Hand-over note, visit to the regional hospitals' purchasing board

The board will tender for ceiling-mounted angiography C-arms, each with a patient table and a hand-moved display suspension, to refit public hospital rooms for heart and vessel work. Plan for 200 rooms a year. Price counts most, then upkeep: drives must be exchangeable on site.

**Room**
- Strut channel (41 mm) at 2,710 mm above the floor. Each fixing has two M10 screws and bears 8.0 kN; fixings lie at most 675 mm apart.
- Everything screwed to the ceiling fits 6.0 x 5.0 m. Installed mass at most 2,000 kg.
- Supply 400 V. Generator (125 kV, 100 kW), cooler and control cabinets stand next door. Their high-voltage cables and coolant hoses arrive at the ceiling and may not be cut.

**Stand**
- Travel along the table at least 2,400 mm, at 250 mm/s.
- Turn about the vertical 270°, at 10°/s.
- Rotation about the patient's long axis +180/−150°, at 25°/s; swing in the C's own plane 200°, at up to 25°/s.
- Detector field 300 x 400 mm. It closes in by at least 250 mm, and the image turns ±90°.
- If tube or detector touches anyone, motion stops.

**Table**
- Patient 250 kg, accessories 40 kg, and 100 kg during resuscitation.
- Lying surface down to 950 mm or lower, with at least 300 mm of lift.
- Top floats by hand at least 1,100 mm along and ±150 mm across. The patient can be freed in a power cut.
- Standard 25 x 10 mm accessory rails.

**Displays**
- Four 18-inch screens, VESA 100, at least 350 mm of height adjustment by hand.

Surfaces are wiped with disinfectant. IEC 60601-1 and 60601-2-43 apply.

Cost aim: €60,000 a room for our own mechanics and covers, without tube, collimator, detector, screens and cabinets. We are machine builders in metal. We work neither carbon fibre nor lead, and our gear hobber is small.

---

**What the room and the patient ask**

The hard cases are the stand's overhang on the ceiling, the patient's overhang on the table, and the height of the room. I estimate 870 kg moving on the ceiling rails with 3.8 kNm of tilt, and 9.0 kNm on the table with patient, accessories and resuscitation.

**Fitting a full circle under 2,710 mm**

1. *Height.* I put the isocentre at 1,080 and give the C an outer radius of 1,050. From the floor up: 30 of air, 2,100 of circle, 100 of air, 180 of arm, 22 of swivel gap, 160 of carriage cover, 18 of gap and 100 of rail, which makes 2,710. A deeper arm or carriage would have to come out of the C.

2. *200° of swing.* A C that slides in one fixed holder needs an arc of about 225°, which leaves an opening of only 135°. I split the motion. A 67° outer arc is fixed to the rotation hub, a sled runs 41° on it, and a 184° C runs 159° through the sled. The price is a second drive.

3. *Arcs.* Both are hollow 6063-T6 extrusions, rolled soft, aged, then milled. Steel of the same section would take the C from about 90 to 250 kg, and every drive above would carry that.

4. *Support arm.* One hollow A356 casting, 340 wide with 14 walls. Where hub bore and service opening cut it, 3.6 kNm over 376 cm³ gives about 10 MPa, so stiffness sets the section. A weldment would need curved plates and long seams; at 200 a year a sand pattern pays.

**One rolling system for ceiling, arcs and table**

5. Forty rollers of 50 mm serve the ceiling, sled, table and displays. Their rims run on 3 mm spring-steel tracks, since bare aluminium would dent. Straight tracks slide into dovetails; the curved ones under the rollers' rims lie between lips and are pinned. In the sled, eccentric rollers take up the play. Recirculating guides bent to these radii would be specials; one bought size of roller serves the cost aim.

6. The ceiling rails are 4,250 long: 2,700 of travel, 1,230 of roller base, and 320 for buffers and overrun. With the arm diagonal, a corner pair of rollers carries 870 x 9.81 x 0.55 / 2 = 2.3 kN of weight and about 2.6 kN of tilt, so 4.9 kN.

**Drives that hold a C over a patient**

| Axis | Weight or mass asks | Rated |
|---|---|---|
| Travel | 870 kg | 900 N, about 1 m/s² |
| Rotation | 1,150 Nm (estimate) | 1,600 Nm |
| Sled | 1,340 Nm (estimate) | 1,750 Nm |
| C | 680 Nm (estimate) | 1,550 Nm |
| Detector lift | 37 kg = 363 N | 800 N |

7. *Rotation.* A crossed-roller ring of 295 takes the tilt, and a 153:1 reducer only the torque. A shim, ground to the measured gap, keeps the two from straining each other. The motor drives through a belt, so a second brake sits beyond it: 16 Nm x 153 = 2,450 Nm, twice the weight.

8. *Sled and C.* Friction drive could slip with a patient below, so pinions run on curved steel racks. The racks are sunk in the arcs, with a flush strip between two rows of teeth. The slots left are 8 wide, too narrow for a finger. At 694 and 800 teeth to the full ring they are beyond our hobber, and are bought. Whether it takes the swivel's gear, 396 across, has to be checked; if not, that is bought too.

9. *Cables.* The ranges are limited, so there are no slip rings. Hoses of 80, 80 and 60 mm lead from ceiling to carriage, arm to sled, and sled to C. The swivel bore is 170, and windows of 100 x 50 in the C are meant for the plugs of the uncut cables. Motor and signal leads part at four connectors in a ceiling box.

**Touching someone**

10. The detector housing floats on four springs: 0.65 N/mm x 16 mm x 4 = 42 N before it lifts, its weight aside. Switches open at 1.5 mm. Near table and patient the speed is held to 80 mm/s, and the stand stops within a further 5.2 mm, so 6.7 of the 8 available. The tube hood works alike; a safety edge guards the detector's sides.

**A table that overhangs**

11. Telescopic columns alone would have to take the tilt. Here they only lift: 390 kg of load and about 274 kg of table make 6.5 kN, against 8 kN rated. A sleeve on a pillar takes the tilt through four preloaded blocks, 160 apart in height: 9.0 / 0.16 / 2 = 28 kN each, of 60. Head plate and sleeve are S355, which breaks at 470 MPa. In a plate of 20 mm I estimate 234 MPa, only half of that, where IEC 60601-1 asks for four times on estimated loads. So the plate is 30 mm thick: 234 x (20 / 30)² = 104 MPa, 4.5 times under breaking, for 17 kg more. S235 breaks at 360 and would reach only 3.5 times.

12. The carbon top is bought. Eight spring-applied brakes hold the float. A battery frees float and swivel: 1.8 A for 15 minutes is 0.45 Ah. A small lead battery gives only about half its rating at such a current, so one of 0.8 Ah would fall short with 0.4; the 1.2 Ah battery gives 0.6.

**Displays that stay where they are put**

13. A parallelogram boom of 990 keeps the screens upright. Two 5,000 N gas springs act at a lever of 84 mm and give 840 Nm, against the 850 Nm that I estimate. Their friction brakes hold the rest. A motor would cost more and add a hazard.

**Making 200 a year**

- Covers: thermoformed ABS on 3° or more of draft. Injection tools this large would never pay back; only the small hose cuff on the arm is injection-moulded.
- Carriage, table slides and boom: cut plate and tube, welded; bearing seats are machined afterwards.
- Plinth: cast iron. Hose elbows and C fitting: laser-sintered PA12, since no core would draw from the elbow's bend.
- Sled frame: seven aluminium pieces, screwed together and reamed for dowels as a set, because separate jigs would not bring the holes into line.
- Bought: lead cone and shield, tube, detector, collimator, bearings, gearmotors.

**Assembly and service**

1. Screw up the stand's two rails; build the carriage with its ring, arm, hub and outer arc.
2. Mesh the sled's web in the outer arc, then the C; dowel on the far and near halves and set the eccentrics.
3. Add tube, collimator, lift and detector; run the stand into the rails and screw up the travel rack; draw in cables and hoses; fit the last covers.
4. Anchor the plinth; build pillar, columns, slides and top. Only now screw up the displays' two rails, which would bar the stand's way into its own, and hang the displays.
5. To change a sled drive, clamp the sled to both arcs with its service screws, take off a tie, and draw out the web with its drives.

**Check against the brief**

- Ceiling fixings: met by estimate, about 5.0 of 8.0 kN with the rail's own weight, at 675 pitch. The light cable tracks hang on single M6 screws, for which the board's leave must be asked.
- Ceiling field: met, 5.02 x 4.32 m for all that is screwed on; arm and boom sweep past it.
- Mass: budget 1,565 kg, but the pieces add up to about 1,750. Under 2,000 either way; to be weighed.
- Travel: met, 2,700 mm. The 250 mm/s, like the 10 and 25°/s below, hold only beyond 200 mm from table and patient; nearer, tube and detector are kept to 80 mm/s, and the board must say whether that will do.
- Vertical turn: 270°, with carriage and C first brought to a clear pose. At 10°/s to be tested: the gearmotor's 700 Nm would overload the gear flanks (871 MPa against 559, estimated). Motion asks about 114 Nm, so the amplifier caps the torque at 250 Nm, which gives 871 x √(250 / 700) = 521 MPa. That is only 7% under an estimated limit, so the flanks need a full calculation before release. Should the controller fail, a pin on the gear meets a buffer at each end of the range, before the hoses come taut.
- Rotation: 25°/s met. The range of +180/−150° is to be tested, since the arm's hose has little slack at +180°. Buffered end stops are missed here; the controller alone keeps the hose from coming taut. Where they fit has to be worked out: the range leaves them 30°, and saddle, fender and hose sweep past. No axis has its whole range from every pose.
- Swing: 200° met, and 25°/s too if the controller runs C and sled together: 200 / 25 = 8 s, in which the C's 159° ask 20 of its 25°/s and the sled's 41° ask 5 of its 10°/s.
- Detector: field met; closes in by 300 mm, though in the pose drawn it meets the mattress at 296 unless the table is lowered. Image ±90° met, but end stops are missed on both turntables: between bearing and teeth only 5.6 mm of the gear's face lie free, so their place has to be worked out.
- Contact stop: to be tested for hood and detector near the table. Farther off, at 250 mm/s, the 50 ms of delay alone take 12.5 mm, more than the 6.5 left in the guards: missed, so guards with more way, or a sensor that slows the stand before people, must be designed. Missed too for the tube's own covers. These and the C's body have no switches; the controller keeps them off table and floor. The amplifiers stop the C on a jump in torque; how large a jump, a trial must set. The tube's covers also need pressure-sensitive pads in the stop chain, which give more than 5.2 mm after switching; their shape round the covers' bulges and their way past the sled have to be worked out. The model that follows lacks these pads, the longer guards or the sensor, the larger screws of the table's blocks and rails, the strips under the displays, and the end stops of rotation and turntables; all must be in it before release.
- Table load: the blocks keep within their 60 kN, but the four M6 screws of each, even in class 12.9, break at 4 x 20.1 mm² x 1,220 MPa = 98 kN, 3.5 times the 28 and not four. Of the pillar rails' M6 screws, 30 apart, only about three hold against a block: 74 kN, 2.6 times. Missed, so blocks and rails must take larger screws. The columns hold if neither bears over 4 / 6.5 = 61% of the load, still to be calculated with the top 175 mm across. The head plate and the rest of the load path are to be tested. With resuscitation a far floor anchor sees about (9.0 − 8.5 x 0.28) / (2 x 0.50) = 6.6 kN, so the drawing for the building asks for M12 anchors approved for a working pull of at least 8 kN each in that floor.
- Table heights: met, lying surface 860 to 1,235 mm. The screens must be swung away before full height. In case they aren't, pressure-sensitive strips under the mast, the handle and its hub, the uprights and the screens must stop the columns from rising. These are missed: a profile that suits the round handle and hub, and gives way further than the columns run on, has to be worked out.
- Float: met, 1,250 and ±175 mm with the beam upright; hand force to be tested. Release in a power cut: to be tested, both the battery's 15 minutes and the way out past a tilted C.
- Accessory rails and VESA 100: met. Screen height: met, 444 mm.
- 400 V: met, 13 A for the six main drives. Uncut cables and hoses: drawn in one piece, but not shown to pass windows 50 wide until we have the size of their plugs.
- Drives exchangeable on site: met for motors and gearmotors, save the swivel's: with only 25 mm between it and the ceiling, its way out is to be tested. The shaft reaches 78 mm down, so it can't be lifted out: shelf and drive must come off together, first 6 mm back, out of the gear's teeth, then sideways. The rotation's reducer comes out only with the outer arc off; a rig to hold arc, sled and C meanwhile is still to be designed. A spare sled frame comes only as a matched set.
- Disinfectant and standards: to be tested. Leakage dose is not calculated and must be measured.
- Cost: not costed. Thermoformed covers, the common roller, the sand-cast arm and welded plate serve it.
- Tight fits to watch: the travel pinion's keyway, and the shoulder screw at the boom head; their tolerances must be settled before release.

design.py (build123d, millimetres) builds the pieces and their assembly, and ends with product, the parts list, where each made piece names the folder of its shop programs. Its other words: bodies: what moves as one, the first standing still; joins: how the copies of a body hold; joints: a tree, each at 0 in the pose drawn; stops: copies that meet at the end of a range; loops: pins that close a linkage; couples: gears, screws, belts and cables; followers: pushed along until they touch; springs: their two ends; cables: drawn only; order: each copy with the way it comes from, and how far; show: about six seconds of the product at work; stands: false if it is held, hung or bolted down; mounted: what a wall, door or bench holds; part_of: the larger machine; carries: the load of its use; yearly: how many are made in a year; spec: the ratings, loads, sizes and flows of such a product; drives: what moves each axis; tools: tool points with their payload; tolerances: datums, sizes and fits that matter, by piece. Part 1 of 7:

FILE: design.py
"""Ceiling-mounted angiography C-arm with its patient table and display suspension."""

import copy
import functools
import math
from collections import defaultdict, namedtuple

from build123d import *


# ------------------------------------------------------------------ sizes
# The stand is sized from the isocentre. Angles on its arcs count upward from the rotation axis.
CEILING, ISO = 2710, 1080
ORBIT = 46  # the beam leans so far from the vertical
ROOF = CEILING - ISO

# Thermoformed covers
WALL, DRAFT, SEAM = 3, 3, 0.1
POST, SHORT_POST, MID_POST, LONG_POST = 30, 8, 50, 100  # stand-offs
POST_STUD = {3: 6, 5: 10}

# Track rollers, and the groove that they run in on every axis
ROLLER_D, ROLLER_REACH, ROLLER_STUD = 50, 24.8, (16, 18)
TRACK_W, TRACK_T, GLUE, ROLLER_PLAY = 20, 3, 0.1, 0.4
GROOVE_W, GROOVE_DEEP, SIDE_GAP = ROLLER_D + ROLLER_PLAY + 2 * TRACK_T, 23, 2
TRACK_OFF = (ROLLER_D + ROLLER_PLAY + TRACK_T) / 2
# The tracks bear on bare metal, with 100 MPa at most. Straight ones slide into dovetails and have one pin each; curved ones lie between two lips, pinned at both ends
TRACK_IN, TRACK_PROUD, TRACK_BEVEL, TRACK_PLAY, TRACK_PIN_END = 12.5, 0.5, 1.75, 0.1, 18
MOUTH_W = GROOVE_W - 2 * (TRACK_T - TRACK_PROUD)
ARC_GROOVE_DEEP = GROOVE_DEEP + TRACK_T  # in the arcs and the table's rails a third track takes the side load
FLOOR_TRACK_W, FLOOR_TRACK_OUT, FLOOR_SCREW_OUT = 25, 4, 11  # in the arcs it is screwed down beside the side rollers' path
FLOOR_SCREW_HOLE = 3.6  # ISO 273 coarse
ROLLER_SET = ROLLER_PLAY / 2 - 0.01  # in both arcs the fixed rollers bear on the outer track, and eccentric ones are set against the inner
BUFFER_D, BUFFER_H, BUFFER_STUD, BRAKE_D = 24, 18, (12, 12), 44
BUFFER_HOLE = 13  # ISO 273 fine, where a stop's stud passes a floor track
BUFFER_OFF = (BUFFER_D + ROLLER_D) / 2

# Spur gears: module, teeth, face width
Gear = namedtuple("Gear", "module teeth face")
SWIVEL_GEAR, SWIVEL_PINION = Gear(3, 130, 30), Gear(3, 20, 30)
LIFT_PINION = Gear(2, 60, 20)
TURN_GEAR, TURN_PINION = Gear(1.5, 90, 12), Gear(1.5, 18, 12)
BACKLASH = 0.06  # of the module, off each wheel

# The steel rack of the travel is screwed to a rib of its rail
DRIVE_PINION, DRIVE_RACK_W, DRIVE_RACK_H, RACK_RIB, RACK_HOLE = Gear(2.5, 44, 27), 25, 16, (12, 9.5), 5
RACK_WIDE_HOLE = 6.4  # the two middle screws locate the rack; the others pass the rib in wide holes, under washers
DRIVE_PITCH, RACK_BACK = math.pi * DRIVE_PINION.module, DRIVE_RACK_H - DRIVE_PINION.module

# The racks of orbit and sled count the teeth of a whole ring. Each lies in a channel of its arc, its tips 6 or more under the face, with a flush strip between its two rows of teeth.
# That leaves two slots of 8, which no finger enters, for the two rims of the pinion. A tooth sees 85 MPa under the sled's 1200 N and 215 MPa at the drives' peak of 3000 N
SLOT_W, SLOT_PLAY, STRIP_W, ARC_RACK_H, RACK_WEB, RACK_BED = 8, 1, 16, 15, 7, (10, 6)
CHANNEL_W, RIM_W = STRIP_W + 2 * SLOT_W, SLOT_W - 2 * SLOT_PLAY
ORBIT_PINION, C_GEAR, ARC_GEAR = Gear(3, 44, CHANNEL_W - 2 * SLOT_PLAY), Gear(3, 694, CHANNEL_W - 0.2), Gear(3, 800, CHANNEL_W - 0.2)
ORBIT_PITCH, ARC_RACK_BACK = math.pi * ORBIT_PINION.module, ARC_RACK_H - ORBIT_PINION.module

# The AT10 belt that turns the orbit's encoder lies in a third slot: pitch, back, tooth height and tip, cord under the root, width; teeth of the pulley and their tip and root
Belt = namedtuple("Belt", "pitch back tooth tip cord width teeth cog")
SENSOR_BELT, BELT_FLANK, BELT_PLAY, BELT_SLOT_DEEP = Belt(10, 2, 2.5, 5, 0.7, RIM_W, 30, (2.1, 3.8)), 25, 0.2, 11
SENSOR_R, SENSOR_CORD = SENSOR_BELT.teeth * SENSOR_BELT.pitch / math.tau, GLUE + SENSOR_BELT.back - SENSOR_BELT.cord

# Right-angle servo gearmotors: gearbox cube, motor square and length, shaft, key, shoulder, seat length, screws and their square, end screw, turn of the motor on its gearbox
Gearmotor = namedtuple("Gearmotor", "box motor length shaft key shoulder seat screw square end roll", defaults=[0])
ORBIT_MOTOR = Gearmotor(80, 75, 150, 20, 6, 31.5, ORBIT_PINION.face, 6, 62, 6)
TRAVEL_MOTOR = ORBIT_MOTOR._replace(motor=60, length=130, seat=DRIVE_PINION.face)
SWIVEL_MOTOR = TRAVEL_MOTOR._replace(shoulder=28.5, seat=50)
LIFT_MOTOR = Gearmotor(60, 40, 100, 14, 5, 18, 20, 5, 46, 6, 90)
TURN_MOTOR = Gearmotor(32, 30, 60, 8, 2, 34, 12, 3, 24, 3)
PLUG_AT, PLUG_L, PLUG_OFF = 0.25, 0.7, 0.64  # their angled plugs lie along the motor: place by its length, reach and height by its width

# Crossed-roller rings: bore, outside, width, bolt circles, holes, screw, counterbore depth
Ring = namedtuple("Ring", "bore od width inner_pcd outer_pcd holes screw sink")
SLEW_RING = Ring(210, 380, 40, 240, 350, 16, 12, 13)  # RU297
HUB_RING = Ring(160, 295, 35, 184, 270, 12, 10, 11)  # RU228
BOOM_RING = Ring(90, 210, 25, 112, 187, 12, 8, 9)  # RU148
TURN_RING = Ring(55, 120, 15, 65, 105, 8, 5, 5)  # RU85

# Profile rails of size 15 and 25: width and height, height over the block, block, its holes, screw and thread depth, length, holes and pitch of the rail, seat of its screws
Guide = namedtuple("Guide", "width rail height block square screw tapped length holes pitch seat")
LIFT_GUIDE, TABLE_GUIDE = Guide(15, 15, 28, (61, 34), 26, 4, 5, 472, 8, 60, 10), Guide(23, 22, 40, (84, 48), 35, 6, 8, 620, 21, 30, 13)

# Across the beam the detector's blue band is a safety edge, which opens at 2 and gives way by 12; the hood slides 8 any way at 70 to 100 N, and its four cones press it onto its switches.
# Within 200 of table and patient the safety controller holds both to 80 mm/s. A switch opens at 1.5, and the stand stops 5.2 further on, 50 ms of delay included
Spring = namedtuple("Spring", "wire outer coils free")
GUARD_TRAVEL, GUARD_PIN, GUARD_PLAY, GUARD_SPRING = 8, (8, 40), 0.6, Spring(0.9, 11, 10, 46)
SWITCH_D, SWITCH_STUD, PLUNGER_D, PLUNGER_COLLAR, PLUNGER_RUN = 14, (8, 8), 5, (8, 12, 15), (-1, GUARD_TRAVEL + 1)
SAFETY_EDGE, SPRING_SEAT, CONE_FOOT, CONE_D, CONE_RIM, CONE_SEAT = 16, (40, 2), 1, 28, 6, 1
CONE_HOLE, CONE_H = GUARD_PIN[0] + 2 * GUARD_TRAVEL, CONE_FOOT + (CONE_D - GUARD_PIN[0]) / 2 + CONE_RIM

# Grommets and plugs: hole, bore, length, flange and its thickness
BUNGS = {"Grommet": (25, 21, 8, 29, 1.5), "Large grommet": (40, 34, 8, 46, 1.5), "Boom grommet": (46, 40, 8, 52, 1.5), "Coolant grommet": (15, 11, 8, 19, 1.5),
         "Sled grommet": (64, 58, 23, 70, 1.5), "Inlet grommet": (90, 84, 23, 98, 2),
         "Small grommet": (9, 6, 6, 11, 1), "Plug": (20, 0, 8, 24, 1), "Small plug": (9, 0, 8, 11, 1), "Tube plug": (18, 0, 12, 30, 4), "Handle plug": (10, 0, 12, 22, 5)}
PORT_D, LARGE_PORT_D, BOOM_PORT_D, ELBOW_HOLE, OUTLET_BORE, ACCESS_D, FIXTURE_D = (
    BUNGS[name][0] for name in ("Grommet", "Large grommet", "Boom grommet", "Sled grommet", "Inlet grommet", "Plug", "Small plug"))
EARTH_STUD, EARTH_H = (6, 8), 10

# Split glands hold both ends of each corrugated hose: three ribs lie in its grooves, and a screw draws each half against its seat. Seat, hose and flange
HOSE_D, C_HOSE_D, GLAND_D, SMALL_GLAND_D = 80, 60, 92, 68
GLANDS = {"Hose gland": (GLAND_D, HOSE_D, 96), "Reducing gland": (GLAND_D, C_HOSE_D, 96), "Small gland": (SMALL_GLAND_D, C_HOSE_D, 74)}
GLAND_L, GLAND_FLANGE, GLAND_PLAY, GLAND_SCREW_IN, GLAND_RIBS, GLAND_RIB = 30, 3, 1, 8, (-26, -20, -14), (2.5, 2)

# Dowels and spring pins: diameter, length and hole, and the most that lies above one. The dowels' holes are reamed undersize, so that none works loose
PINS, PIN_WAY = {"Dowel": (8, 30, 7.98), "Track pin": (6, 16, 6)}, 60

# Ceiling rails
RAIL_L, RAIL_W, RAIL_H, RAIL_LIP, RAIL_BACK, RAIL_FLANGE, RAIL_TOES = 4250, 80, 100, 22, 18, 14, (-86, 42)
RAIL_X, RAIL_Y = 515, -1165
RAIL_FIXINGS, RAIL_PITCH, RAIL_SCREW_X = 7, 675, (-74, 29)  # two M10 a fixing, one each side of the rollers, 2.6 kN at most; for 41 mm strut channel
RAIL_BUFFER = RAIL_L / 2 - 30
RAIL_GROOVE_Z = -RAIL_LIP - GROOVE_W / 2
TRAVEL, TRAVEL_RACK = (-2500, 200), (-2790, 160)  # the rack reaches from buffer to buffer

# Carriage
CARRIAGE_X, CARRIAGE_Y, CARRIAGE_Z, CARRIAGE_SEAM, CARRIAGE_BEVEL = 555, (-660, 770), (1352, 1512), 200, 45
FRAME_T, FRAME_Y, FRAME_Z, FRAME_WINDOW = 20, (-620, 730), (1375, 1612), ((30, 250), (1440, 1570))  # side plates
FRAME_X = RAIL_X - RAIL_W / 2 - SIDE_GAP - FRAME_T
FRAME_ROLLERS = (-560, -440, 550, 670)
DECK_Y, DECK_Z, DECK_T, DECK_SINK, DECK_HOLE = 370, CARRIAGE_Z[0] + WALL + POST, 20, 3, 320
TRANSPORT_HOLES = (700, 440)
BEAM_W, BEAM_H, DECK_BEAM_WALL, END_BEAM_WALL = 80, 100, 8, 6
BEAMS = ((-560, DECK_Z), (-320, DECK_Z + DECK_T), (320, DECK_Z + DECK_T), (520, DECK_Z))
TRAVEL_MOTOR_Y, SOCKET_Y, SOCKET_Z = -100, 650, 1450
SOCKET_D, SOCKET_WALL, SOCKET_L, SOCKET_NOTCH = 100, 4, 100, 110
NOTCH_Z = SOCKET_Z - SOCKET_D / 2 - 1
SHELF_W, SHELF_T, SHELF_Y, SHELF_HOLES, SHELF_Z = 230, 20, (170, 360), (200, 30), DECK_Z + DECK_T + BEAM_H
OUTLET, OUTLET_PLATE, OUTLET_T, OUTLET_HOLES, OUTLET_HOLE_D = (2200, -500), (340, 280), 10, (280, 240), 12  # the ceiling support of the hose
OUTLET_BOX, OUTLET_BOX_L, OUTLET_OFF, OUTLET_SEAM, OUTLET_LAP, LID_POSTS = (320, 200, 4), 120, 105, 44, 5, 172
CONNECTOR, CONNECTOR_FLANGE, CONNECTOR_PCD, CONNECTOR_NUT = (54, 70), (88, 9), 72, (60, 18, 40)  # behind the lid the stand's leads plug into those from the cabinets
CONNECTOR_NAMES, CONNECTOR_X, CONNECTOR_PITCH = ("Supply connector", "Encoder connector", "Control connector", "Data connector"), -58, 96
# A glider beside the carriage carries the hose over the arm's sweep; the loop that takes up the travel hangs outside it
HOSE_TRACK_AT, HOSE_TRACK_L, HOSE_TRACK_FIXINGS, HOSE_GLIDER_Y, HOSE_DROP, HOSE_FOLLOW = (1750, -500), 2400, 4, 420, 100, 0.8

# Swivel
SLEW_Z = DECK_Z + DECK_T - DECK_SINK
SWIVEL_HUB, SWIVEL_HUB_D, CABLE_BORE, PILOT = 4, 280, 170, 5
NECK_D, NECK_STEP_D, NECK_PILOT_D, NECK_OPENING, COLLAR_D, COLLAR_T = 280, 268, 190, 300, 500, 4
COVER_SLIDE = COLLAR_D / 2 - CARRIAGE_SEAM + 2  # the foot cover slides off the collar before it is lowered
SWIVEL_RANGE, SWIVEL_STOP_R, SWIVEL_STOP_Y, SWIVEL_STOP_T, LONG_BUFFER_H = (-45, 225), 160, (-360, -108), 12, 26  # the long buffer on the gear ends 3 under the stop's plate

# Support arm
ARM_R, ARM_HALF, ARM_FOOT, ARM_BEAM, ARM_HEAD_R = (1470, 1630), 170, -175, (1150, 1330), 180
ARM_WALL, ARM_EDGE, ARM_CORNER, ARM_DRAFT = 14, 18, 30, 1
PAD_D, PAD_Z, PAD_X, PAD_T = 296, 1338, -1455, 35
WINDOW_D, WINDOW_R, WINDOW_ANGLES, BEAM_WINDOWS = 80, 1545, (7, 26, 44), ((-620, 1238), (-220, 1262))  # under duct and cowl
FIXTURE_HOLES = [(y, z) for y in (-125, 125) for z in (-115, 115)]  # they hold the casting while its hub pad is milled
HATCH_W, HATCH_Z = 170, (-110, 320)
DUCT_R, DUCT_BEAM, DUCT_END, DUCT_X, DUCT_RISE = (1480, 1610), (1170, 1303), 62, -367, (-540, 1330)
SWELL = ((20, -1544, 62, 122), (230, -1527, 50, 72), (460, -1474, 34, 16))  # height, middle, half width and depth of the duct's swell
DUCT_POSTS, DUCT_BEAM_POSTS = (20, 35, 50), ((-800, 1238), (-450, 1238))
COWL = ((-365, 1166), (125, 1258), (125, 1335), (-365, 1335))
COWL_POSTS = ((-315, 1235), (-70, 1280))
CUFF_AT, CUFF_D, CUFF_L, CUFF_LEAN, CUFF_LUG, CUFF_DRAFT = (-1540, -229, 60), 116, 72, 12, (76, 46), (2, 0.5)
SERVICE_ANGLE, SERVICE_L, SERVICE_W, BLISTER, BLISTER_R = 6, 620, 280, (570, 196), 1683

# Rotation joint, along x from the arc backward
FLAT_X, FLANGE_T, FLANGE_D, FLANGE_POCKET, FLANGE_FLOOR, FLANGE_BORE = -1343, 12, 215, 130, 18, 50
SHIM_T = 2  # ground to the gap that is measured between flange and reducer, 1.6 to 2.4, within 0.02, so that neither bearing is strained
HUB_X = FLAT_X - FLANGE_T - HUB_RING.width
DRUM_D, DRUM_ROOM, DRUM_FLOOR = 330, 245, 15
REDUCER_D, REDUCER_FLANGE, REDUCER_FLANGE_T, REDUCER_PCD, REDUCER_X, REDUCER_OUT = 180, 240, 20, 212, (-1487, -1396), (160, 108)
HUB_PIN = (14, 24)
MOTOR_PLATE_W, MOTOR_PLATE_T, MOTOR_POSTS, TENSION_SLOT = 150, 6, (124, 70), 8
MOTOR_X = REDUCER_X[0] - POST
SERVO_W, SERVO_L, SERVO_PILOT, SERVO_HOLES, SERVO_SHAFT = 100, 130, 80, 81, 19
STAGE_PITCH, STAGE_TEETH, STAGE_W, STAGE_SEAT, STAGE_SPAN = 5, (72, 24), 15, 21, 183.5  # HTD 5M, 615 long
STAGE_X = MOTOR_X + 3
# A second brake with an encoder sits on the reducer's input, past the belt: 16 Nm x 153 is twice what weight asks.
SAFETY_BRAKE, SAFETY_FLANGE, SAFETY_PCD, SAFETY_HUB, SAFETY_DISC = (130, 60), 49, 112, (36, 35), (95, 17, 26)

# Outer arc
ARC_R, ARC_HALF, ARC_ANGLES, ARC_GROOVE_R = (1190, 1350), 138, (-44.5, 22.5), 1255
ARC_ROOM = (1202, 1325, 97)
ARC_RACK, ARC_BUFFERS, ARC_PINS, FLOOR_TRACK_OFF, PLUG_SINK = (-44, 22), (-43.8, 21.8), (-43.2, 21.2), 1, (25, 1.2)
FENDER_A, FENDER_Y, FENDER_BAR, FENDER_FOOT, FENDER_SINK = -8.5, 85, (20, 320), (56, 14, 14, 45, 65), (4, 7)  # it keeps the hose off the back of the arc
FENDER_CHAMFER, FENDER_SEAT, FENDER_GRIP = 2, FENDER_FOOT[2] + 0.25, FENDER_FOOT[-1] + FENDER_BAR[0] - sum(FENDER_SINK)
SADDLE_A, SADDLE_Y, SADDLE_HALF, SADDLE_RAMP, SADDLE_Z = 12, (-50, 200), (50, 130), (55, 125), (-16, 50)  # it blends the hub's drum into the back of the arc
SADDLE_CORNER, SADDLE_EDGE, SADDLE_POST, SADDLE_POST_X, SADDLE_END, SADDLE_NOTCH_R, SADDLE_NOTCH_Y = 35, 8, 10, 25, 160, 171, 297  # its notch passes the drum by 2
CAP_POSTS, CAP_POST_AT, TOE_TIP, CAP_EDGE = (120, 50), (1212, 114), 40, 9  # lower and upper end cap

# Sled
SLED_ANGLES, SLED_R, CHEEK_T = (-38, -5.5), (1040, 1305), 20
SLED_Y = ARC_HALF + SIDE_GAP
BLOCK_ANGLES, BLOCK_R, BLOCK_T = (-33, -9), (945, 1090), 30
BLOCK_SCREW_R, BLOCK_SCREW_ANGLES = 1068, (-15.5, -20, -25, -30.5)
BLOCK_HORN_R, BLOCK_HORN_ANGLES = (1052, 1069), (-37.6, -5.9)  # two horns run to the wipers, and shut the sled beside the C
# Every joint of the sled is dowelled and left bare of paint: the pinions stand within 0.1 of the rollers, and a dowel of a roller block takes 6 kN at most
# Before coating, web, ties, cheeks and roller blocks are screwed together in a fixture that holds roller holes and motor pilots, and each dowel hole is drilled and reamed through both its pieces.
# The seven pieces are marked with their set and place on the hidden faces, and stay together
BLOCK_DOWEL_ANGLES, TIE_DOWELS = (-12.5, -17.75, -22.5, -27.75), 36
ARC_ROLLERS, C_ROLLERS, ARC_ECCENTRICS, C_ECCENTRICS = (-32, -11), (-30, -13), (-29, -14), (-26.8, -16.2)
ARC_LOCK, C_LOCK, LOCK_D = -25, -21.5, 12  # service screws clamp the sled to both arcs here before the drives come out
TIE_R, TIE_W, TIE_T, TIE_INSET, TIE_HOLES = 1120, 100, 20, 6, 76
WIPER_T, WIPER_GAP, WIPER_HOLES = 5, 1, (60, 180)  # a wiper shuts each end of the sled against the smooth faces of both arcs
WEB_T, WEB_R = 15, (1058, 1182)
ORBIT_DRIVE_A, SLED_DRIVE_A, SENSOR_PITCHES = -20.9, -26.7, 20
ENCODER_D, ENCODER_L, ENCODER_SHAFT, ENCODER_HOLES = 58, 35, 8, 40
SLED_COVER_TOP, SLED_POSTS = -13.4, ((1130, -17), (1245, -21), (1180, -34))
ELBOW_AT, ELBOW_LEAN = (1125, -9.5), (-26, 10)
ELBOW_D, ELBOW_BEND, ELBOW_RISE, ELBOW_RUN, ELBOW_FLANGE, ELBOW_PCD, ELBOW_COLLAR = 96, 75, 50, 50, (126, 8), 112, 102

# C, sized with its beam upright
C_R, C_HALF, C_GROOVE_R, C_TIPS = (935, 1050), 108, 1000, (-160, 230)
C_ANGLES, C_TRACK, C_BUFFERS, C_BELT, C_RACK = (-104.5, 81.5), (-102.6, 80.2), (-102, 79.6), (-102.4, 80), (-99.5, 78)
C_STRIP, C_PINS = (-102.6, 81), (-100.5, 78.2)
C_ROOM = (945, 1036, 69, 26)  # radii, half width and corner of its hollow
TIP_SCREWS = ((955, 88), (1028, 73))  # radius and half spacing
DRIVE_Y, SENSOR_Y = ORBIT_MOTOR.shoulder - WEB_T / 2 + ORBIT_PINION.face / 2, 62
FITTING_A, FITTING_R, FITTING_D, FITTING_Y, FITTING_FOOT = -11, 888, 76, (-40, 200), (150, 90)
COVER_Y, COVER_GAP = 109, 2
FITTING_EAR, FITTING_EAR_Y = (104, 16, 8), 165  # the fitting's two shells close round the harness
C_WINDOW, C_WINDOW_DEEP, TUBE_WINDOW_A = (100, 50), 15, -67  # three holes run together, under the fitting and the tube covers, for the high-voltage plugs
FIN_PORTS = [(76, -40), (76, 40)]  # angle and y of the cable holes

# Tube end
FOCUS = 750
TUBE_D, TUBE_Z, TUBE_X, TUBE_PCD, TUBE_POSTS, TUBE_PADS = 150, -805, -210, 115, (250, 80), (-110, 130)
TUBE_BRACKET_W, TUBE_BRACKET_T, TUBE_BRACKET_Z = 200, 25, (-1012, -728)
TUBE_COVER_TOP, TUBE_NOSE = -715, ((-195, -715), (-290, -742), (-400, -722), (-590, -720))
BULGE_R, BULGE_D, BULGE_SUNK, BULGE_ANGLES = 876, 76, 10, (-99, -62.5)
END_CAP_Z, END_CAP_SLOPE = (-1022, -712), 12
PORT_Z, DECK_PLATE_X, DECK_PLATE_W, BASE_T = -690, (-175, 240), 200, 12
HOOD_X, HOOD_Z, HOOD_Y, HOOD_R, HOOD_EDGE = (-205, 275), (-703, -420), 122, 115, 24
HOOD_BAR_X, HOOD_BAR, HOOD_PIN_Y, HOOD_SWITCH_Y = (-152, 226), (35, 10), 85, 52
COLLIMATOR_W, COLLIMATOR_H, COLLIMATOR_WINDOW, DECK_PORT = 150, 180, (138, 104), (167, -77)
# Lead joins tube and collimator: a cone in the port trims the beam so that it clears the turntable, and a cap round the turntable ends 1 under the collimator
TUBE_PORT, PORT_GAP, BEAM_MOUTH, LEAD_T, SHIELD_R, SHIELD_FLANGE = (44, 20), 8, 37.5, 3, (77, 25), 12

# Turntable over the detector and under the collimator; its bore steps out with the beam
TURN_HUBS, TURN_HUB_D, TURN_BORES, TURN_BORE_STEPS, TURN_LOAD_PCD, BASE_HOLE = (9, 20), (78, 116), (50, 55, 73), (3, 15), 100, 88
TURN_SINK, TURN_SPIGOT, TURN_SPIGOT_D = 2, 3, 80  # the ring sits in a recess; the gear's spigots centre it in the ring and in its load
TURN_H = TURN_RING.width - TURN_SINK + sum(TURN_HUBS) + TURN_GEAR.face

# Detector lift
STROKE = 300
LIFT_BRACKET_Y, LIFT_BRACKET_T, LIFT_BRACKET_Z = 98, 20, (548, 1032)
GUIDE_Y, GUIDE_TOP, GUIDE_BLOCKS_Z = 80, 1032, (593, 700)
LIFT_STOP_Y, LIFT_STOP_Z, OVERRUN = 48, 690, 1
GUIDE_X, GUIDE_SEAT = C_TIPS[0] + LIFT_BRACKET_T + LIFT_GUIDE.height, 1
SLIDE_X, SLIDE_Y = GUIDE_X - GUIDE_SEAT, 90
LOOP_Y, COOLANT_LOOP_Y, LOOP_Z = 30, -51, 594  # the flat cable and the coolant hoses to the detector
FOOT_Z, FOOT_X, GUSSET_Y, GUSSET = 560, 115, 64, ((40, 572), (40, 632), (-60, 700), (-88, 800))
RACK_Z, RACK_H, LIFT_AXLE_Z, FIN_WEB_T = (610, 1000), 22, 645, 12
LIFT_AXLE_X = SLIDE_X - RACK_H + LIFT_PINION.module * (1 - LIFT_PINION.teeth / 2)
FIN_WEB = ((-160, 575), (-160, 890), (-290, 878), (-440, 785), (-390, 690), (-305, 610), (-280, 610), (-280, 860), (-265, 860), (-265, 575))  # slotted for the sleeve
FIN_POSTS, FIN_STAGGER = ((-370, 745), (-305, 660)), 15
FIN_X, FIN_HEEL, FIN_BELLY, FIN_TOE = -163, -520, (-425, 640), (-285, 538)
LIFT_COVER_X, LIFT_COVER_Z, LIFT_NECK_X, LIFT_HOLLOW, LIFT_SHOULDER = -138, (518, 1041), -78, (-30, 770), (135, 645)
LIFT_POSTS = ((-65, 650), (10, 610))
# A sleeve on the slide runs up into the fin, and keeps rack and rails shut in over the whole stroke
LIFT_SLEEVE_X, LIFT_SLEEVE_Z, LIFT_SLEEVE_POST, LIFT_SLEEVE_POSTS, LIFT_SLEEVE_PLAY = (-275, -95), (522, 856), 10, (616, 796), 2
LIFT_SLEEVE_Y = SLIDE_Y + LIFT_SLEEVE_POST + WALL

# Detector
DETECTOR, DETECTOR_CORNER, DETECTOR_FACE, BAND_T, BAND_W = (510, 370), 34, 408, 18, 14
PLATE_Z, PLATE_T, DETECTOR_PLATE, DETECTOR_POSTS = FOOT_Z - TURN_H, 10, (470, 326), (452, 240)
DETECTOR_SWITCHES, LEAD_SLOT = (448, 170), (222, 14)
BAND_Z = PLATE_Z - PLATE_T - POST
PANEL, PANEL_HOLES, GRID_T = (426, 326, 62), (400, 300), 6  # field 300 x 400
KEY_X, KEY_D, HUB_OPENING = (-85, -60, -20, 50), 20, TURN_HUB_D[1] + 2
KEY_TAIL, EDGE_NOTCH = (15, 9), (45, 14)  # place and width of the ways for the leads of key pads and safety edge
PANEL_NIPPLE, PANEL_NIPPLES, PANEL_BORE = (8, 14), (-14, 7), 2.5  # 0.2 l/min of coolant take the panel's 60 W away with a rise of 4 K

# Table, sized from the floor
PIVOT_Y, PLINTH, PLINTH_H, PLINTH_SINK, PLINTH_BEVEL, ANCHORS, PLINTH_HOLES = 730, (560, 560), 45, 23, (36, 24), 440, (440, 300)
TURN_PLATE, TURN_PLATE_T, SPACER_T, SPACER_SINK, STOP_R, STOP_A = (416, 396), 20, 10, 2, 215, 135
TURN_PLATE_Z = PLINTH_H - PLINTH_SINK + SLEW_RING.width + SPACER_T - SPACER_SINK
# The latch's pin finds a radial slot by its tapered nose. The slot takes 2 of error in the radius either way, where the seats add up to 0.3; its play is 0.35 at the isocentre
TABLE_SWING, INDEX_STEP, INDEX_SLOT, INDEX_PLAY, LATCH_PLAY, LATCH_DEEP, LATCH_LIFT, LATCH_NOSE = 90, 5, (15, 11, 9), 0.1, 0.03, 7, 8, (8, 3)
LATCH_PIN, INDEX_ANGLES = INDEX_SLOT[1] - INDEX_PLAY, range(STOP_A - TABLE_SWING, STOP_A + TABLE_SWING + 1, INDEX_STEP)
BATTERY, BATTERY_AT, BATTERY_HOLES = (100, 56, 130), (-140, 106), 112  # it frees float and swivel when the supply is lost
COLUMN_W, COLUMN_STEP, COLUMN_L, COLUMN_AT, COLUMN_FOOT, COLUMN_HOLES = 130, 16, 412, (130, -80), (130, 180, 12), ((100, 156), (80, 80))
PILLAR, PILLAR_SEAT, PILLAR_TOP, PILLAR_BLOCKS_Z, SLEEVE, SLEEVE_FOOT, HEAD_WINDOW = (40, 140), 67, 716, (298, 458), (100, 250, 10), 262, (56, 234)
PACKING, PACKING_HEAD, PACKING_POINT = (50, 8), (76, 18), 10
HEAD_PLATE, HEAD_PLATE_T, HEAD_Y, HEAD_Z, HEAD_STEP = (432, 536), 30, 790, 676, 155
SHROUD_T, SHROUD_BEND, LOWER_SHROUD_TOP, UPPER_SHROUD_FOOT = 2, 4, 512, 470
INNER_SHROUD, INNER_SHROUD_FOOT, INNER_SHROUD_TAB = (HEAD_PLATE[0] - 2 * SHROUD_T, 408), 285, 180  # it laps over the lower shroud at every height, so that no edges pass each other
FLOOR_PORT, HEAD_PORT, SHROUD_PORT = (-70, 34), (0, 105), (30, 105)  # cable holes; the cross slide's cheeks never pass over the head's
VENT, VENT_COUNT, VENT_PITCH, VENT_Z = (28, 7), 8, 44, 104
SLIDE_RAIL, CROSS_RAIL_L, CROSS_RAIL_Y, CROSS_ROLLERS = (45, 96), 660, 219, 100  # the web sees 80 MPa under 10.5 kN from an end roller
CROSS_FOOT, CROSS_FOOT_SCREW = (26, 12), -13  # the rollers pull between two rows of screws, 5.5 kN at most on each
LONG_RAIL_X, LONG_RAIL_Y, LONG_RAIL_Z, LONG_ROLLERS = 250, (245, 1915), 852, (630, 685, 895, 950)
BRAKE_PAIR = 64
READ_HEAD, READ_HEAD_Y, SCALE, SCALE_Z, SCALE_RING = (12, 20), 90, (10, 1.3), 38, (157, 7)
FLOAT_ACROSS, FLOAT_ALONG, CROSS_SLIDE_Z = 175, (-915, 335), (728, 810, 887)
TOP_SCREWS, SIDE_RAIL_SCREWS, CROSS_RAIL_SCREWS = (-770, -500, -170, 170, 500, 770), (-700, -235, 235, 700), (-195, -145, -60, 60, 145, 195)
TOP = ((115, -1357), (115, -1170), (225, -1000), (225, 245), (330, 245), (330, 1490))  # half width along the top
TOP_T, TOP_TIP_T, TOP_CORNER, MATTRESS_T, MATTRESS_EDGE, FOOT_DECK_T = 45, 15, 25, 75, 10, 10
TOP_SINK, MATTRESS_SKIN = 10, 1
TOP_Z = LONG_RAIL_Z + SLIDE_RAIL[1] / 2
SIDE_RAIL, SIDE_RAIL_Z, SIDE_RAIL_OFF = (10, 25, 1500), 870, 45  # the standard 25 x 10 accessory rail
RAIL_SPACER_D, HOOK_LIP = 14, 4.5  # flush screws and slim spacers let clamps slide from end to end
MODULE, MODULE_Y, CONSOLE, CONSOLE_Y = (140, 250, 90), (470, 735), (170, 330, 70), 1280
DESK_TOP = 45
TOUCH_AT, TOUCH, TOUCH_Z, PEDAL_AT = (20, 1840), (210, 40, 180), 1195, (400, 850)

# Display suspension; the boom is a parallelogram, and two gas springs give 840 of the 850 Nm that its weight asks
BOOM_AT, BOOM_YAW, BOOM_L, SCREEN_YAW = (-1311, 1375), 13, 990, 40
DISPLAY_RAIL_X, DISPLAY_RAIL_Y, TROLLEY_L, TROLLEY_ROLLERS, TROLLEY_Z, TROLLEY_T = 175, 315, 500, 190, (2590, 2690), 12
TROLLEY_COVER, TROLLEY_POSTS, STEM_OPENING = (600, 720), (400, (70, 230)), 90
SWING_STOP_R, SWING_STOP_A, LUG_W, LUG_LIFT, RING_SINK, RING_RELIEF = 120, (150, 30), 32, 2, 1, (154, 2.5)
STEM_D, STEM_BORE, STEM_L, STEM_FLANGE = 80, 60, 140, (140, 18)
KNUCKLE_W, KNUCKLE_T, KNUCKLE_H, KNUCKLE_NOSE, KNUCKLE_CAP = 90, 12, 72, 22, 108
BOOM_TILT, BOOM_BOX, FORK_X, FORK_H, FORK_NOSE, FORK_T, FORK_POST = (-18, 8), (100, 150, 4), (220, 300), 110, 26, 10, (180, 20)
LINK_RISE, LINK_BAR, PIVOT_D, PIVOT_END, PIVOT_PLAY, BUSH_D, BUSH_FLANGE = 45, (20, 30), 16, (12, 18), 0.2, 20, 28
BOOM_END_PLAY = 0.5  # on each side of knuckle and level link, which lie between welded and coated faces
STRUT_DROP, STRUT_X, STRUT_Y, STRUT_ROD, STRUT_TUBE, STRUT_PISTON, STRUT_EYE = 85, 560, 22, 20, (40, 290), (34, 400, 410), 30
STEM_Z = KNUCKLE_H + KNUCKLE_T
BOOM_DROP = BOOM_RING.width - RING_SINK + STEM_L + STEM_Z
BOOM_Z = TROLLEY_Z[0] - TROLLEY_T - BOOM_DROP
BOOM_BARREL, BOOM_DEPTH, BOOM_NECK, BOOM_NECK_Y, BOOM_NECK_L, BOOM_EDGE = 250, 190, (-99, 70), 60, 150, 40
BOOM_SEAM, BARREL_POSTS = 140, (45, 110)
HANGER_Z = BOOM_Z - BOOM_DROP
FESTOON_Y, FESTOON_X, FESTOON_TRACK, FESTOON_SLOT, FESTOON_DROP, FESTOON_LOW, LOOM_D = 995, (-1740, -1555, -1370), (30, 32, 2), 12, 80, 1875, 32
DISPLAY_INLET, DISPLAY_INLET_AT, DISPLAY_INLET_HOLES = (80, 70, 40), (-1880, 935), 100
MAST, MAST_FOOT, TOP_SCREEN_OFF = (70, 50, 4), 1290, 106
SCREEN, SCREEN_PITCH, SCREEN_Z, TOP_SCREEN, VESA = (398, 45, 335), 400, 1605, (100, 1985), 100  # VESA 100, M4
BAR_T, BAR_H, UPRIGHT_X, UPRIGHT_D, UPRIGHT_Z, TUBE_WALL = 8, 130, 650, 30, (1320, 1900), 6
HANDLE_D, HANDLE_Z, HANDLE_HUB, LAMP_STUD = 22, 1340, (120, 110), (22, 20)

# Interface board
BOARD, BOARD_HOLES = (70, 120, 1.6), (60, 110)
BOARD_PLUGS = {"controls": 48, "enable": 35, "supply": 2, "battery": -18, "bus": -29, "latch": -40, "brakes": -51}

# ISO 4762, ISO 7380 and ISO 10642 heads: diameter, height, key
CAP_HEAD = {3: (5.5, 3, 2.5), 4: (7, 4, 3), 5: (8.5, 5, 4), 6: (10, 6, 5), 8: (13, 8, 6), 10: (16, 10, 8), 12: (18, 12, 10)}
BUTTON_HEAD = {5: (9.5, 2.75, 3)}
SUNK_HEAD = {3: (6.72, 1.86, 2), 5: (11.2, 3.1, 3), 8: (17.92, 4.96, 5)}
NUT = {4: (7, 3.2), 12: (18, 10.8)}  # ISO 4032
WASHER = {3: (12, 1), 4: (9, 0.8), 5: (9, 1), 6: (28, 2)}
PITCH = {3: 0.5, 4: 0.7, 5: 0.8, 6: 1, 8: 1.25, 10: 1.5, 12: 1.75, 16: 2, 22: 1.5}
CLEARANCE = {3: 3.4, 4: 4.5, 5: 5.5, 6: 6.6, 8: 9, 10: 11, 12: 13.5}
FIT, WIDE_FIT = 0.04, 0.2  # the play of spigots and shafts, and of wide milled seats

# ------------------------------------------------------------------ places
X, Y, Z = Vector(1, 0, 0), Vector(0, 1, 0), Vector(0, 0, 1)
UP, DOWN = (Align.CENTER, Align.CENTER, Align.MIN), (Align.CENTER, Align.CENTER, Align.MAX)
SIDES = (-1, 1)  # near and far
ROOM = Location()
STAND = Pos(0, 0, ISO)
BEAM = STAND * Rot(0, -ORBIT, 0)
TABLE = Pos(0, PIVOT_Y, 0)
TROLLEY = Pos(*BOOM_AT, 0)
BOOM = TROLLEY * Rot(0, 0, BOOM_YAW)
SCREENS = BOOM * Pos(BOOM_L, 0, 0) * Rot(0, 0, SCREEN_YAW - BOOM_YAW)


def sin(angle):
    return math.sin(math.radians(angle))


def cos(angle):
    return math.cos(math.radians(angle))


def tan(angle):
    return math.tan(math.radians(angle))


def leg(radius, other):
    return math.sqrt(radius**2 - other**2)


def polar(radius, angle):
    """x and z of a point on one of the stand's arcs."""
    return (-radius * cos(angle), radius * sin(angle))


def spot(xz, y=0):
    return Vector(xz[0], y, xz[1])


def radial(angle):
    """x points outward at that angle, z down the arc."""
    return Rot(0, 180 + angle, 0)


def side(y):
    """The plane of the C at y, facing the near side."""
    return Plane.XZ.offset(-y)


def facing(point, way, x_dir=None):
    return Plane(origin=point, z_dir=way, x_dir=x_dir).location


def where(place, *point):
    return (place * Pos(*point)).position if point else place.position


def way(place, direction):
    return where(place, *direction) - place.position


def circle(diameter, count, start=0):
    return [(diameter / 2 * cos(start + 360 * k / count), diameter / 2 * sin(start + 360 * k / count)) for k in range(count)]


def grid(length, width):
    return [(i * length / 2, j * width / 2) for i in SIDES for j in SIDES]


def on(place, points, z=0):
    return [place * Pos(x, y, z) for x, y in points]


def pitch_r(gear):
    return gear.module * gear.teeth / 2


def teeth_between(pitch, first, last):
    """Where the teeth of a rack or belt stand along it; one stands at 0."""
    return [k * pitch for k in range(math.ceil(first / pitch), int(last // pitch) + 1)]


def arc_teeth(pitch, radius, angles, zero):
    return teeth_between(pitch, *(math.radians(a - zero) * radius for a in angles))


def spaced(angles, count):
    """Evenly, half a step from both ends."""
    return [angles[0] + (angles[1] - angles[0]) * (k + 0.5) / count for k in range(count)]


def rack_floor(gear, out):
    """The radius of the channel's floor; out is 1 if the teeth point outward."""
    return pitch_r(gear) - out * ARC_RACK_BACK


def both_sides(angles):
    """Where a piece of the near side of an arc lies, and where it lies turned over on the far side."""
    middle = radial(sum(angles) / 2)
    return [ROOM, middle * Rot(180, 0, 0) * middle.inverse()]


def strut_length(tilt):
    return math.hypot(STRUT_X * cos(tilt), STRUT_DROP + STRUT_X * sin(tilt))


def pivot(x, z, y=0):
    """An axis across the boom, pointing to its near side."""
    return facing((x, y, BOOM_Z + z), -Y, X)


def c_port(angle, y):
    """A cable hole in the inner wall of the C."""
    return radial(angle) * facing((C_R[0], y, 0), -X)


FLIP = Rot(180, 0, 0)
RAILS = [Pos(s * RAIL_X, RAIL_Y, CEILING) * Rot(0, 0, 90 - 90 * s) for s in SIDES] + [Pos(DISPLAY_RAIL_X, BOOM_AT[1] + s * DISPLAY_RAIL_Y, CEILING) * Rot(0, 0, 90 * s) for s in SIDES]
RAIL_FLOOR = GROOVE_DEEP - RAIL_W / 2
TRAVEL_DRIVE = facing((FRAME_X, TRAVEL_MOTOR_Y, ROOF - RAIL_H - RACK_BACK - pitch_r(DRIVE_PINION)), X, Y)
SWIVEL_DRIVE = facing((0, pitch_r(SWIVEL_GEAR) + pitch_r(SWIVEL_PINION), SHELF_Z + SHELF_T), -Z, X)
SLEW = Pos(0, 0, SLEW_Z)
HUB = facing((HUB_X, 0, 0), X, Z)
REDUCER = facing((PAD_X + DRUM_FLOOR, 0, 0), X, Z)
SERVO = facing((MOTOR_X - MOTOR_PLATE_T, 0, STAGE_SPAN), X, Z)
SAFETY = facing((MOTOR_X - MOTOR_PLATE_T, 0, 0), -X, Z)
SENSOR_BELT_R = C_R[1] - BELT_SLOT_DEEP + SENSOR_CORD
SENSOR_A = ORBIT_DRIVE_A - math.degrees(SENSOR_PITCHES * SENSOR_BELT.pitch / SENSOR_BELT_R)
TRAVEL_RACK_PLACE = Pos(FRAME_X + TRAVEL_MOTOR.shoulder + DRIVE_PINION.face / 2, TRAVEL_MOTOR_Y, CEILING - RAIL_H - RACK_BACK)
C_RACK_PLACE, ARC_RACK_PLACE = Pos(0, -DRIVE_Y, 0) * Rot(0, ORBIT_DRIVE_A + ORBIT, 0), Pos(0, DRIVE_Y, 0) * Rot(0, SLED_DRIVE_A, 0)
TRAVEL_TEETH = teeth_between(DRIVE_PITCH, *(y - TRAVEL_MOTOR_Y for y in TRAVEL_RACK))
C_TEETH, ARC_TEETH = arc_teeth(ORBIT_PITCH, pitch_r(C_GEAR), C_RACK, ORBIT_DRIVE_A + ORBIT), arc_teeth(ORBIT_PITCH, pitch_r(ARC_GEAR), ARC_RACK, SLED_DRIVE_A)
ORBIT_DRIVE = radial(ORBIT_DRIVE_A) * facing((pitch_r(C_GEAR) + pitch_r(ORBIT_PINION), WEB_T / 2, 0), -Y, -Z)
SLED_DRIVE = radial(SLED_DRIVE_A) * facing((pitch_r(ARC_GEAR) - pitch_r(ORBIT_PINION), -WEB_T / 2, 0), Y, Z)
ENCODER = radial(SENSOR_A) * facing((SENSOR_BELT_R + SENSOR_R, WEB_T / 2, 0), Y, -X)
TIES = [radial(a) * Pos(TIE_R, 0, s * (TIE_INSET + TIE_T / 2)) for a, s in zip(SLED_ANGLES, SIDES)]
WIPERS = [tie * facing((0, 0, -s * TIE_T / 2), -s * Z, X) for tie, s in zip(TIES, SIDES)]
ARC_FLOOR_TRACK, C_FLOOR_TRACK = ((first + FLOOR_TRACK_OFF, last - FLOOR_TRACK_OFF) for first, last in (ARC_BUFFERS, C_BUFFERS))
C_STRIP_HALF, C_STRIPS = (C_STRIP[0], sum(C_STRIP) / 2), [Rot(0, k * (C_STRIP[1] - C_STRIP[0]) / 2, 0) for k in (0, 1)]
FENDER = radial(FENDER_A) * facing((ARC_R[1], 0, 0), X, Y)
FENDER_FEET = [FENDER * Pos(s * FENDER_Y, 0) for s in SIDES]
SADDLE = radial(SADDLE_A) * facing((ARC_R[1], 0, 0), X, Y)
ELBOWS = [facing(spot(polar(*ELBOW_AT), s * (SLED_Y + CHEEK_T)), s * Y, (sin(lean), 0, -cos(lean))) for s, lean in zip(SIDES, ELBOW_LEAN)]
ARC_ENDS = [radial(ARC_ANGLES[0]), radial(ARC_ANGLES[1]) * FLIP]
SERVICE = radial(SERVICE_ANGLE)
CUFF = facing(CUFF_AT, (-sin(CUFF_LEAN), 0, -cos(CUFF_LEAN)), Y)
FITTING = radial(FITTING_A)
C_WINDOWS = [radial(a) * facing((C_R[0], 0, 0), -X, Z) for a in (FITTING_A, TUBE_WINDOW_A)]
C_WINDOW_HOLES = [window * Pos(k * (C_WINDOW[0] - C_WINDOW[1]) / 2, 0, 2) for window in C_WINDOWS for k in (-1, 1, 0)]
ELBOW_MOUTH, FITTING_MOUTH = facing((ELBOW_BEND + ELBOW_RUN, 0, ELBOW_RISE + ELBOW_BEND), X, Y), facing((FITTING_R, FITTING_Y[1], 0), Y, Z)
OUTLET_PLACE = Pos(*OUTLET, CEILING - OUTLET_T)
CONNECTOR_BAY, OUTLET_FLOOR_PLACE = Pos(CONNECTOR_X, 0) * FLIP, OUTLET_PLACE * Pos(0, 0, -OUTLET_BOX_L - OUTLET_T)
CONNECTORS = on(CONNECTOR_BAY, grid(CONNECTOR_PITCH, CONNECTOR_PITCH))
SOCKETS = [OUTLET_FLOOR_PLACE * Pos(OUTLET_OFF, 0) * FLIP, STAND * facing((FRAME_X + FRAME_T, SOCKET_Y, SOCKET_Z), X, Y)]

HOSE_TRACK, HOSE_GLIDER = (Pos(HOSE_TRACK_AT[0], y, CEILING) * Rot(0, 0, 90) for y in (HOSE_TRACK_AT[1], HOSE_GLIDER_Y))
HOSE_TRACK_STOPS = [HOSE_TRACK * Pos(s * (HOSE_TRACK_L / 2 - 30), 0) for s in SIDES]
TUBE_FACE = facing((C_TIPS[1], 0, TUBE_Z), X, Y)
LIFT_DRIVE = facing((LIFT_AXLE_X, FIN_WEB_T / 2, LIFT_AXLE_Z), -Y, Z)
TURNTABLES = [Pos(0, 0, PORT_Z + BASE_T), Pos(0, 0, FOOT_Z) * FLIP]  # collimator, detector; z points to the isocentre
TURN_RINGS = [t * Pos(0, 0, -TURN_SINK) for t in TURNTABLES]
TURN_DRIVE = Pos(pitch_r(TURN_GEAR) + pitch_r(TURN_PINION), 0, -BASE_T) * Rot(0, 0, 90)
GUIDES = [facing((GUIDE_X, s * GUIDE_Y, GUIDE_TOP - LIFT_GUIDE.length / 2), -X, Z) for s in SIDES]
GUIDE_BLOCKS = [facing((GUIDE_X, s * GUIDE_Y, z), -X, Z) for s in SIDES for z in GUIDE_BLOCKS_Z]
TABLE_RING = TABLE * Pos(0, 0, PLINTH_H - PLINTH_SINK)
TURN_PLATE_TOP = TABLE * Pos(0, 0, TURN_PLATE_Z + TURN_PLATE_T)
COLUMNS = [TURN_PLATE_TOP * Pos(s * COLUMN_AT[0], COLUMN_AT[1]) for s in SIDES]
COLUMN_H = HEAD_Z - TURN_PLATE_Z - TURN_PLATE_T
PILLAR_GUIDES = [TABLE * facing((0, s * PILLAR_SEAT, PILLAR_TOP - TABLE_GUIDE.length / 2), s * Y, Z) for s in SIDES]
PILLAR_BLOCKS = [TABLE * facing((0, s * PILLAR_SEAT, z), s * Y, Z) for s in SIDES for z in PILLAR_BLOCKS_Z]
PACKINGS = [TABLE * Pos(0, s * (PILLAR_SEAT + TABLE_GUIDE.height + PACKING[1] / 2), 0) for s in SIDES]
LATCH = TABLE * Rot(0, 0, STOP_A) * Pos(STOP_R, 0, TURN_PLATE_Z) * FLIP
CROSS_Z = HEAD_Z + HEAD_PLATE_T + SLIDE_RAIL[1] / 2
CROSS_RAILS = [Pos(0, HEAD_Y + s * CROSS_RAIL_Y, CROSS_Z) * Rot(0, 0, 90 * s) for s in SIDES]
LONG_RAIL_L = LONG_RAIL_Y[1] - LONG_RAIL_Y[0]
LONG_RAILS = [Pos(s * LONG_RAIL_X, sum(LONG_RAIL_Y) / 2, LONG_RAIL_Z) * Rot(0, 0, 90 - 90 * s) for s in SIDES]
SIDE_RAILS = [rail * Pos(SLIDE_RAIL[0] + SIDE_RAIL_OFF + SIDE_RAIL[0] / 2, 0, SIDE_RAIL_Z - LONG_RAIL_Z) for rail in LONG_RAILS]
MODULE_X = SIDE_RAILS[1].position.X
BOOM_RINGS = [BOOM * Pos(0, 0, TROLLEY_Z[0] - TROLLEY_T + RING_SINK) * FLIP, SCREENS * Pos(0, 0, HANGER_Z - RING_SINK)]  # z points to the boom
STEMS = [ring * Pos(0, 0, BOOM_RING.width) for ring in BOOM_RINGS]
LUGS = [stem * Rot(0, 0, a) * Pos(0, 0, LUG_LIFT) for stem, a in zip(STEMS, (0, SWING_STOP_A[0]))]
KNUCKLES = [Pos(0, 0, BOOM_Z), Pos(BOOM_L, 0, BOOM_Z) * Rot(0, 180, 0)]  # z points to the stem, x along the beam
KNUCKLE_CHEEKS, FORKS = ([k * Pos(0, s * y / 2, 0) for k in KNUCKLES for s in SIDES] for y in (KNUCKLE_W - KNUCKLE_T, BOOM_BOX[0] + FORK_T))
STRUTS = [facing((0, s * STRUT_Y, BOOM_Z - STRUT_DROP), (STRUT_X, 0, STRUT_DROP), Y) for s in SIDES]
STRUT_RUN = [strut_length(tilt) - strut_length(0) for tilt in BOOM_TILT]
FESTOON_PLACE, GLIDERS = Pos(DISPLAY_RAIL_X, FESTOON_Y, CEILING), [Pos(x, FESTOON_Y, CEILING) for x in FESTOON_X]
DISPLAY_INLET_PLACE = Pos(*DISPLAY_INLET_AT, CEILING) * FLIP
MAST_PORT, LAMP_PORT = facing((0, MAST[1] / 2, SCREEN_Z + 150), Y), facing((0, UPRIGHT_D / 2, SCREEN_Z + 95), Y)
SCREEN_FACE = -MAST[1] / 2 - BAR_T
SCREEN_PLACES = [facing(p, Y, X) for p in (*((k * SCREEN_PITCH, SCREEN_FACE, SCREEN_Z) for k in (-1, 0, 1)), spot(TOP_SCREEN, SCREEN_FACE - TOP_SCREEN_OFF))]
HANDLE_Y, HANDLE_END = SCREEN_FACE - UPRIGHT_D - HANDLE_D / 2, UPRIGHT_X + 25
UPRIGHTS = [Pos(s * UPRIGHT_X, SCREEN_FACE - UPRIGHT_D / 2, 0) for s in SIDES]
BOARDS = [BEAM * Pos(DECK_PORT[0], 0, PORT_Z + BASE_T), TURN_PLATE_TOP * Pos(110, 110)]

# ------------------------------------------------------------------ fasteners and other repeated parts
# Screws are class 8.8, and 12.9 in the profile rails and their blocks; they and the studs go in with medium-strength thread locker.
PLACES, CARRIED, PRESSED = defaultdict(list), defaultdict(list), []
Taps = namedtuple("Taps", "d seats depth")


def copies(name, body, places):
    """Books copies of a repeated piece on a body, and gives their names."""
    names = [f"{name}-{len(PLACES[name]) + k + 1}" for k in range(len(places))]
    PLACES[name] += places
    CARRIED[body] += names
    return names


class Screws:
    """Like screws in one joint. A seat is where a head bears; grip is what it clamps; post is a stand-off under that; hole is its clearance hole, if not the medium one."""

    def __init__(self, name, grip, seats, frame, body, post=0, hole=None):
        self.d, self.length = (int(n) for n in name.rpartition("M")[2].split("x"))
        self.grip, self.post, self.seats, self.frame, self.hole = grip, post, seats, frame, hole or CLEARANCE[self.d]
        self.names = copies(name, body, [frame * seat for seat in seats])
        self.posts = copies(f"Post M{self.d}x{post}", body, [frame * seat * Pos(0, 0, -grip - post) for seat in seats]) if post else []
        self.depth = (POST_STUD[self.d] if post else self.length - grip) + 3 * PITCH[self.d] + 1

    def taps(self, place=ROOM, pick=slice(None)):
        return Taps(self.d, [place.inverse() * seat * Pos(0, 0, -self.grip - self.post) for seat in self.seats[pick]], self.depth)


class Studs:
    """Rollers, buffers, brakes and earth terminals, each screwed in by its own stud."""

    def __init__(self, name, stud, seats, frame, body):
        (self.d, self.length), self.seats, self.frame = stud, seats, frame
        self.names = copies(name, body, [frame * seat for seat in seats])

    def taps(self, place=ROOM, pick=slice(None)):
        return Taps(self.d, [place.inverse() * seat for seat in self.seats[pick]], self.length + 3 * PITCH[self.d] + 1)


class Bungs:
    """Grommets and plugs, each pushed into its hole in the host."""

    def __init__(self, name, host, seats, frame, body):
        self.length, self.seats, self.frame = BUNGS[name][2], seats, frame
        self.names = copies(name, body, [frame * seat for seat in seats])
        PRESSED.extend([bung, host, "press"] for bung in self.names)


class Gland:
    """A hose's gland in a mouth of that wall, and the two screws that lock it there."""

    def __init__(self, name, mouth, wall, screw_length, frame, body):
        self.length, self.seats, self.frame = GLAND_L, [mouth], frame
        self.names = copies(name, body, [frame * mouth])
        grip = wall + GLAND_PLAY / 2 if wall else 0
        self.screws = Screws(f"Button screw M5x{screw_length}", grip, [mouth * seat * Pos(0, 0, grip) for seat in gland_taps(name).seats], frame, body)


def gland_taps(name):
    seat, hose, _ = GLANDS[name]
    return Taps(5, [facing((s * (seat - GLAND_PLAY) / 2, 0, -GLAND_SCREW_IN), s * X) for s in SIDES], (seat - hose) / 2 + 1)


class Pins:
    """Dowels and spring pins, each driven through one host into the other. A seat is the pin's outer end."""

    def __init__(self, name, seats, hosts, frame, body):
        (_, self.length, self.hole), self.seats, self.frame = PINS[name], seats, frame
        self.names = copies(name, body, [frame * seat for seat in seats])
        PRESSED.extend([pin, host, "press"] for pin, two in zip(self.names, hosts) for host in two)


def track_pins(grooves, host, tracks, frame, body):
    """Through both flanks of a groove into its two tracks, just short of their running faces."""
    seats = [groove * facing((0, 0, s * (MOUTH_W / 2 + PINS["Track pin"][1])), s * Z) for groove in grooves for s in SIDES]
    return Pins("Track pin", seats, [(host, track) for track in tracks], frame, body)


def rail_pins(rail, track, places, length, groove, body):
    return [track_pins([place * groove * Pos(TRACK_IN, length / 2 - TRACK_PIN_END)], f"{rail}-{k + 1}", [f"{track}-{2 * k + n}" for n in (1, 2)], ROOM, body) for k, place in enumerate(places)]


def arc_pins(host, arc, radius, half, angles, frame, body):
    grooves = [radial(a) * facing((radius, s * (half - TRACK_IN), 0), X) for s in SIDES for a in angles]
    return track_pins(grooves, host, [f"{arc} {kind} track-{n}" for n in (1, 2) for _ in angles for kind in ("inner", "outer")], frame, body)


def floor_screws(radius, half, angles, count, frame, body):
    """Those of the near and of the far floor track."""
    first, last = angles[0] + FLOOR_TRACK_OFF, angles[1] - FLOOR_TRACK_OFF
    points = [polar(radius + FLOOR_SCREW_OUT, first + (last - first) * k / (count - 1)) for k in range(count)]
    return [Screws("Countersunk screw M3x10", TRACK_T, [facing(spot(p, s * (half - GROOVE_DEEP)), s * Y) for p in points], frame, body, hole=FLOOR_SCREW_HOLE) for s in SIDES]


def rack_screws(gear, out, face, angles, frame, body):
    """Through strip and rack into the floor of the channel."""
    return Screws("Countersunk screw M5x30", abs(face - rack_floor(gear, out)), [radial(a) * facing((face, -out * DRIVE_Y, 0), out * X) for a in angles], frame, body)


def earth(seat, frame, body):
    return Studs("Earth terminal", EARTH_STUD, [seat], frame, body)


class Float:
    """What a collision guard rides on: guide pins with their springs, and switches whose plungers it presses."""

    def __init__(self, pins, switches, pin_body, base, guard, pin="Guide pin", spring="Guard spring", fitted=POST):
        self.pins, self.switches = Studs(pin, (5, POST_STUD[5]), pins, BEAM, pin_body), Studs("Guard switch", SWITCH_STUD, switches, BEAM, base)
        self.springs, self.fitted = copies(spring, base, [BEAM * seat for seat in pins]), fitted
        self.movers = [f"{guard} switch {n + 1}" for n in range(len(switches))]
        self.plungers = [copies("Switch plunger", body, [BEAM * switch])[0] for body, switch in zip(self.movers, switches)]
        self.base, self.ends = base, (pin_body, base if pin_body == guard else guard)


def pivot_bolt(x, z, length, body):
    """A shoulder screw across the boom, and its nut."""
    return copies(f"Pivot bolt {length} long", body, [BOOM * pivot(x, z, -length / 2)]) + copies("Pivot nut", body, [BOOM * pivot(x, z, length / 2 + PIVOT_PLAY) * FLIP])


def rail_seats(guide, places):
    return [place * Pos((k - (guide.holes - 1) / 2) * guide.pitch, 0, guide.seat) for place in places for k in range(guide.holes)]


def block_seats(guide, places, grip):
    return [seat for place in places for seat in on(place, grid(guide.square, guide.square), guide.height + grip)]


def rollers(seats, frame, body):
    return Studs("Track roller", ROLLER_STUD, seats, frame, body)


def arc_rollers(name, radius, angles, y):
    """On the near and the far side of the sled."""
    return [Studs(name, ROLLER_STUD, [radial(a) * facing((radius + ROLLER_SET, s * y, 0), -s * Y, -s * Z) for a in angles], STAND, "sled") for s in SIDES]


def buffers(seats, frame, body):
    return Studs("Buffer", BUFFER_STUD, seats, frame, body)


def cover_screws(seats, frame, body, post=POST):
    return Screws("Button screw M5x10", WALL, seats, frame, body, post)
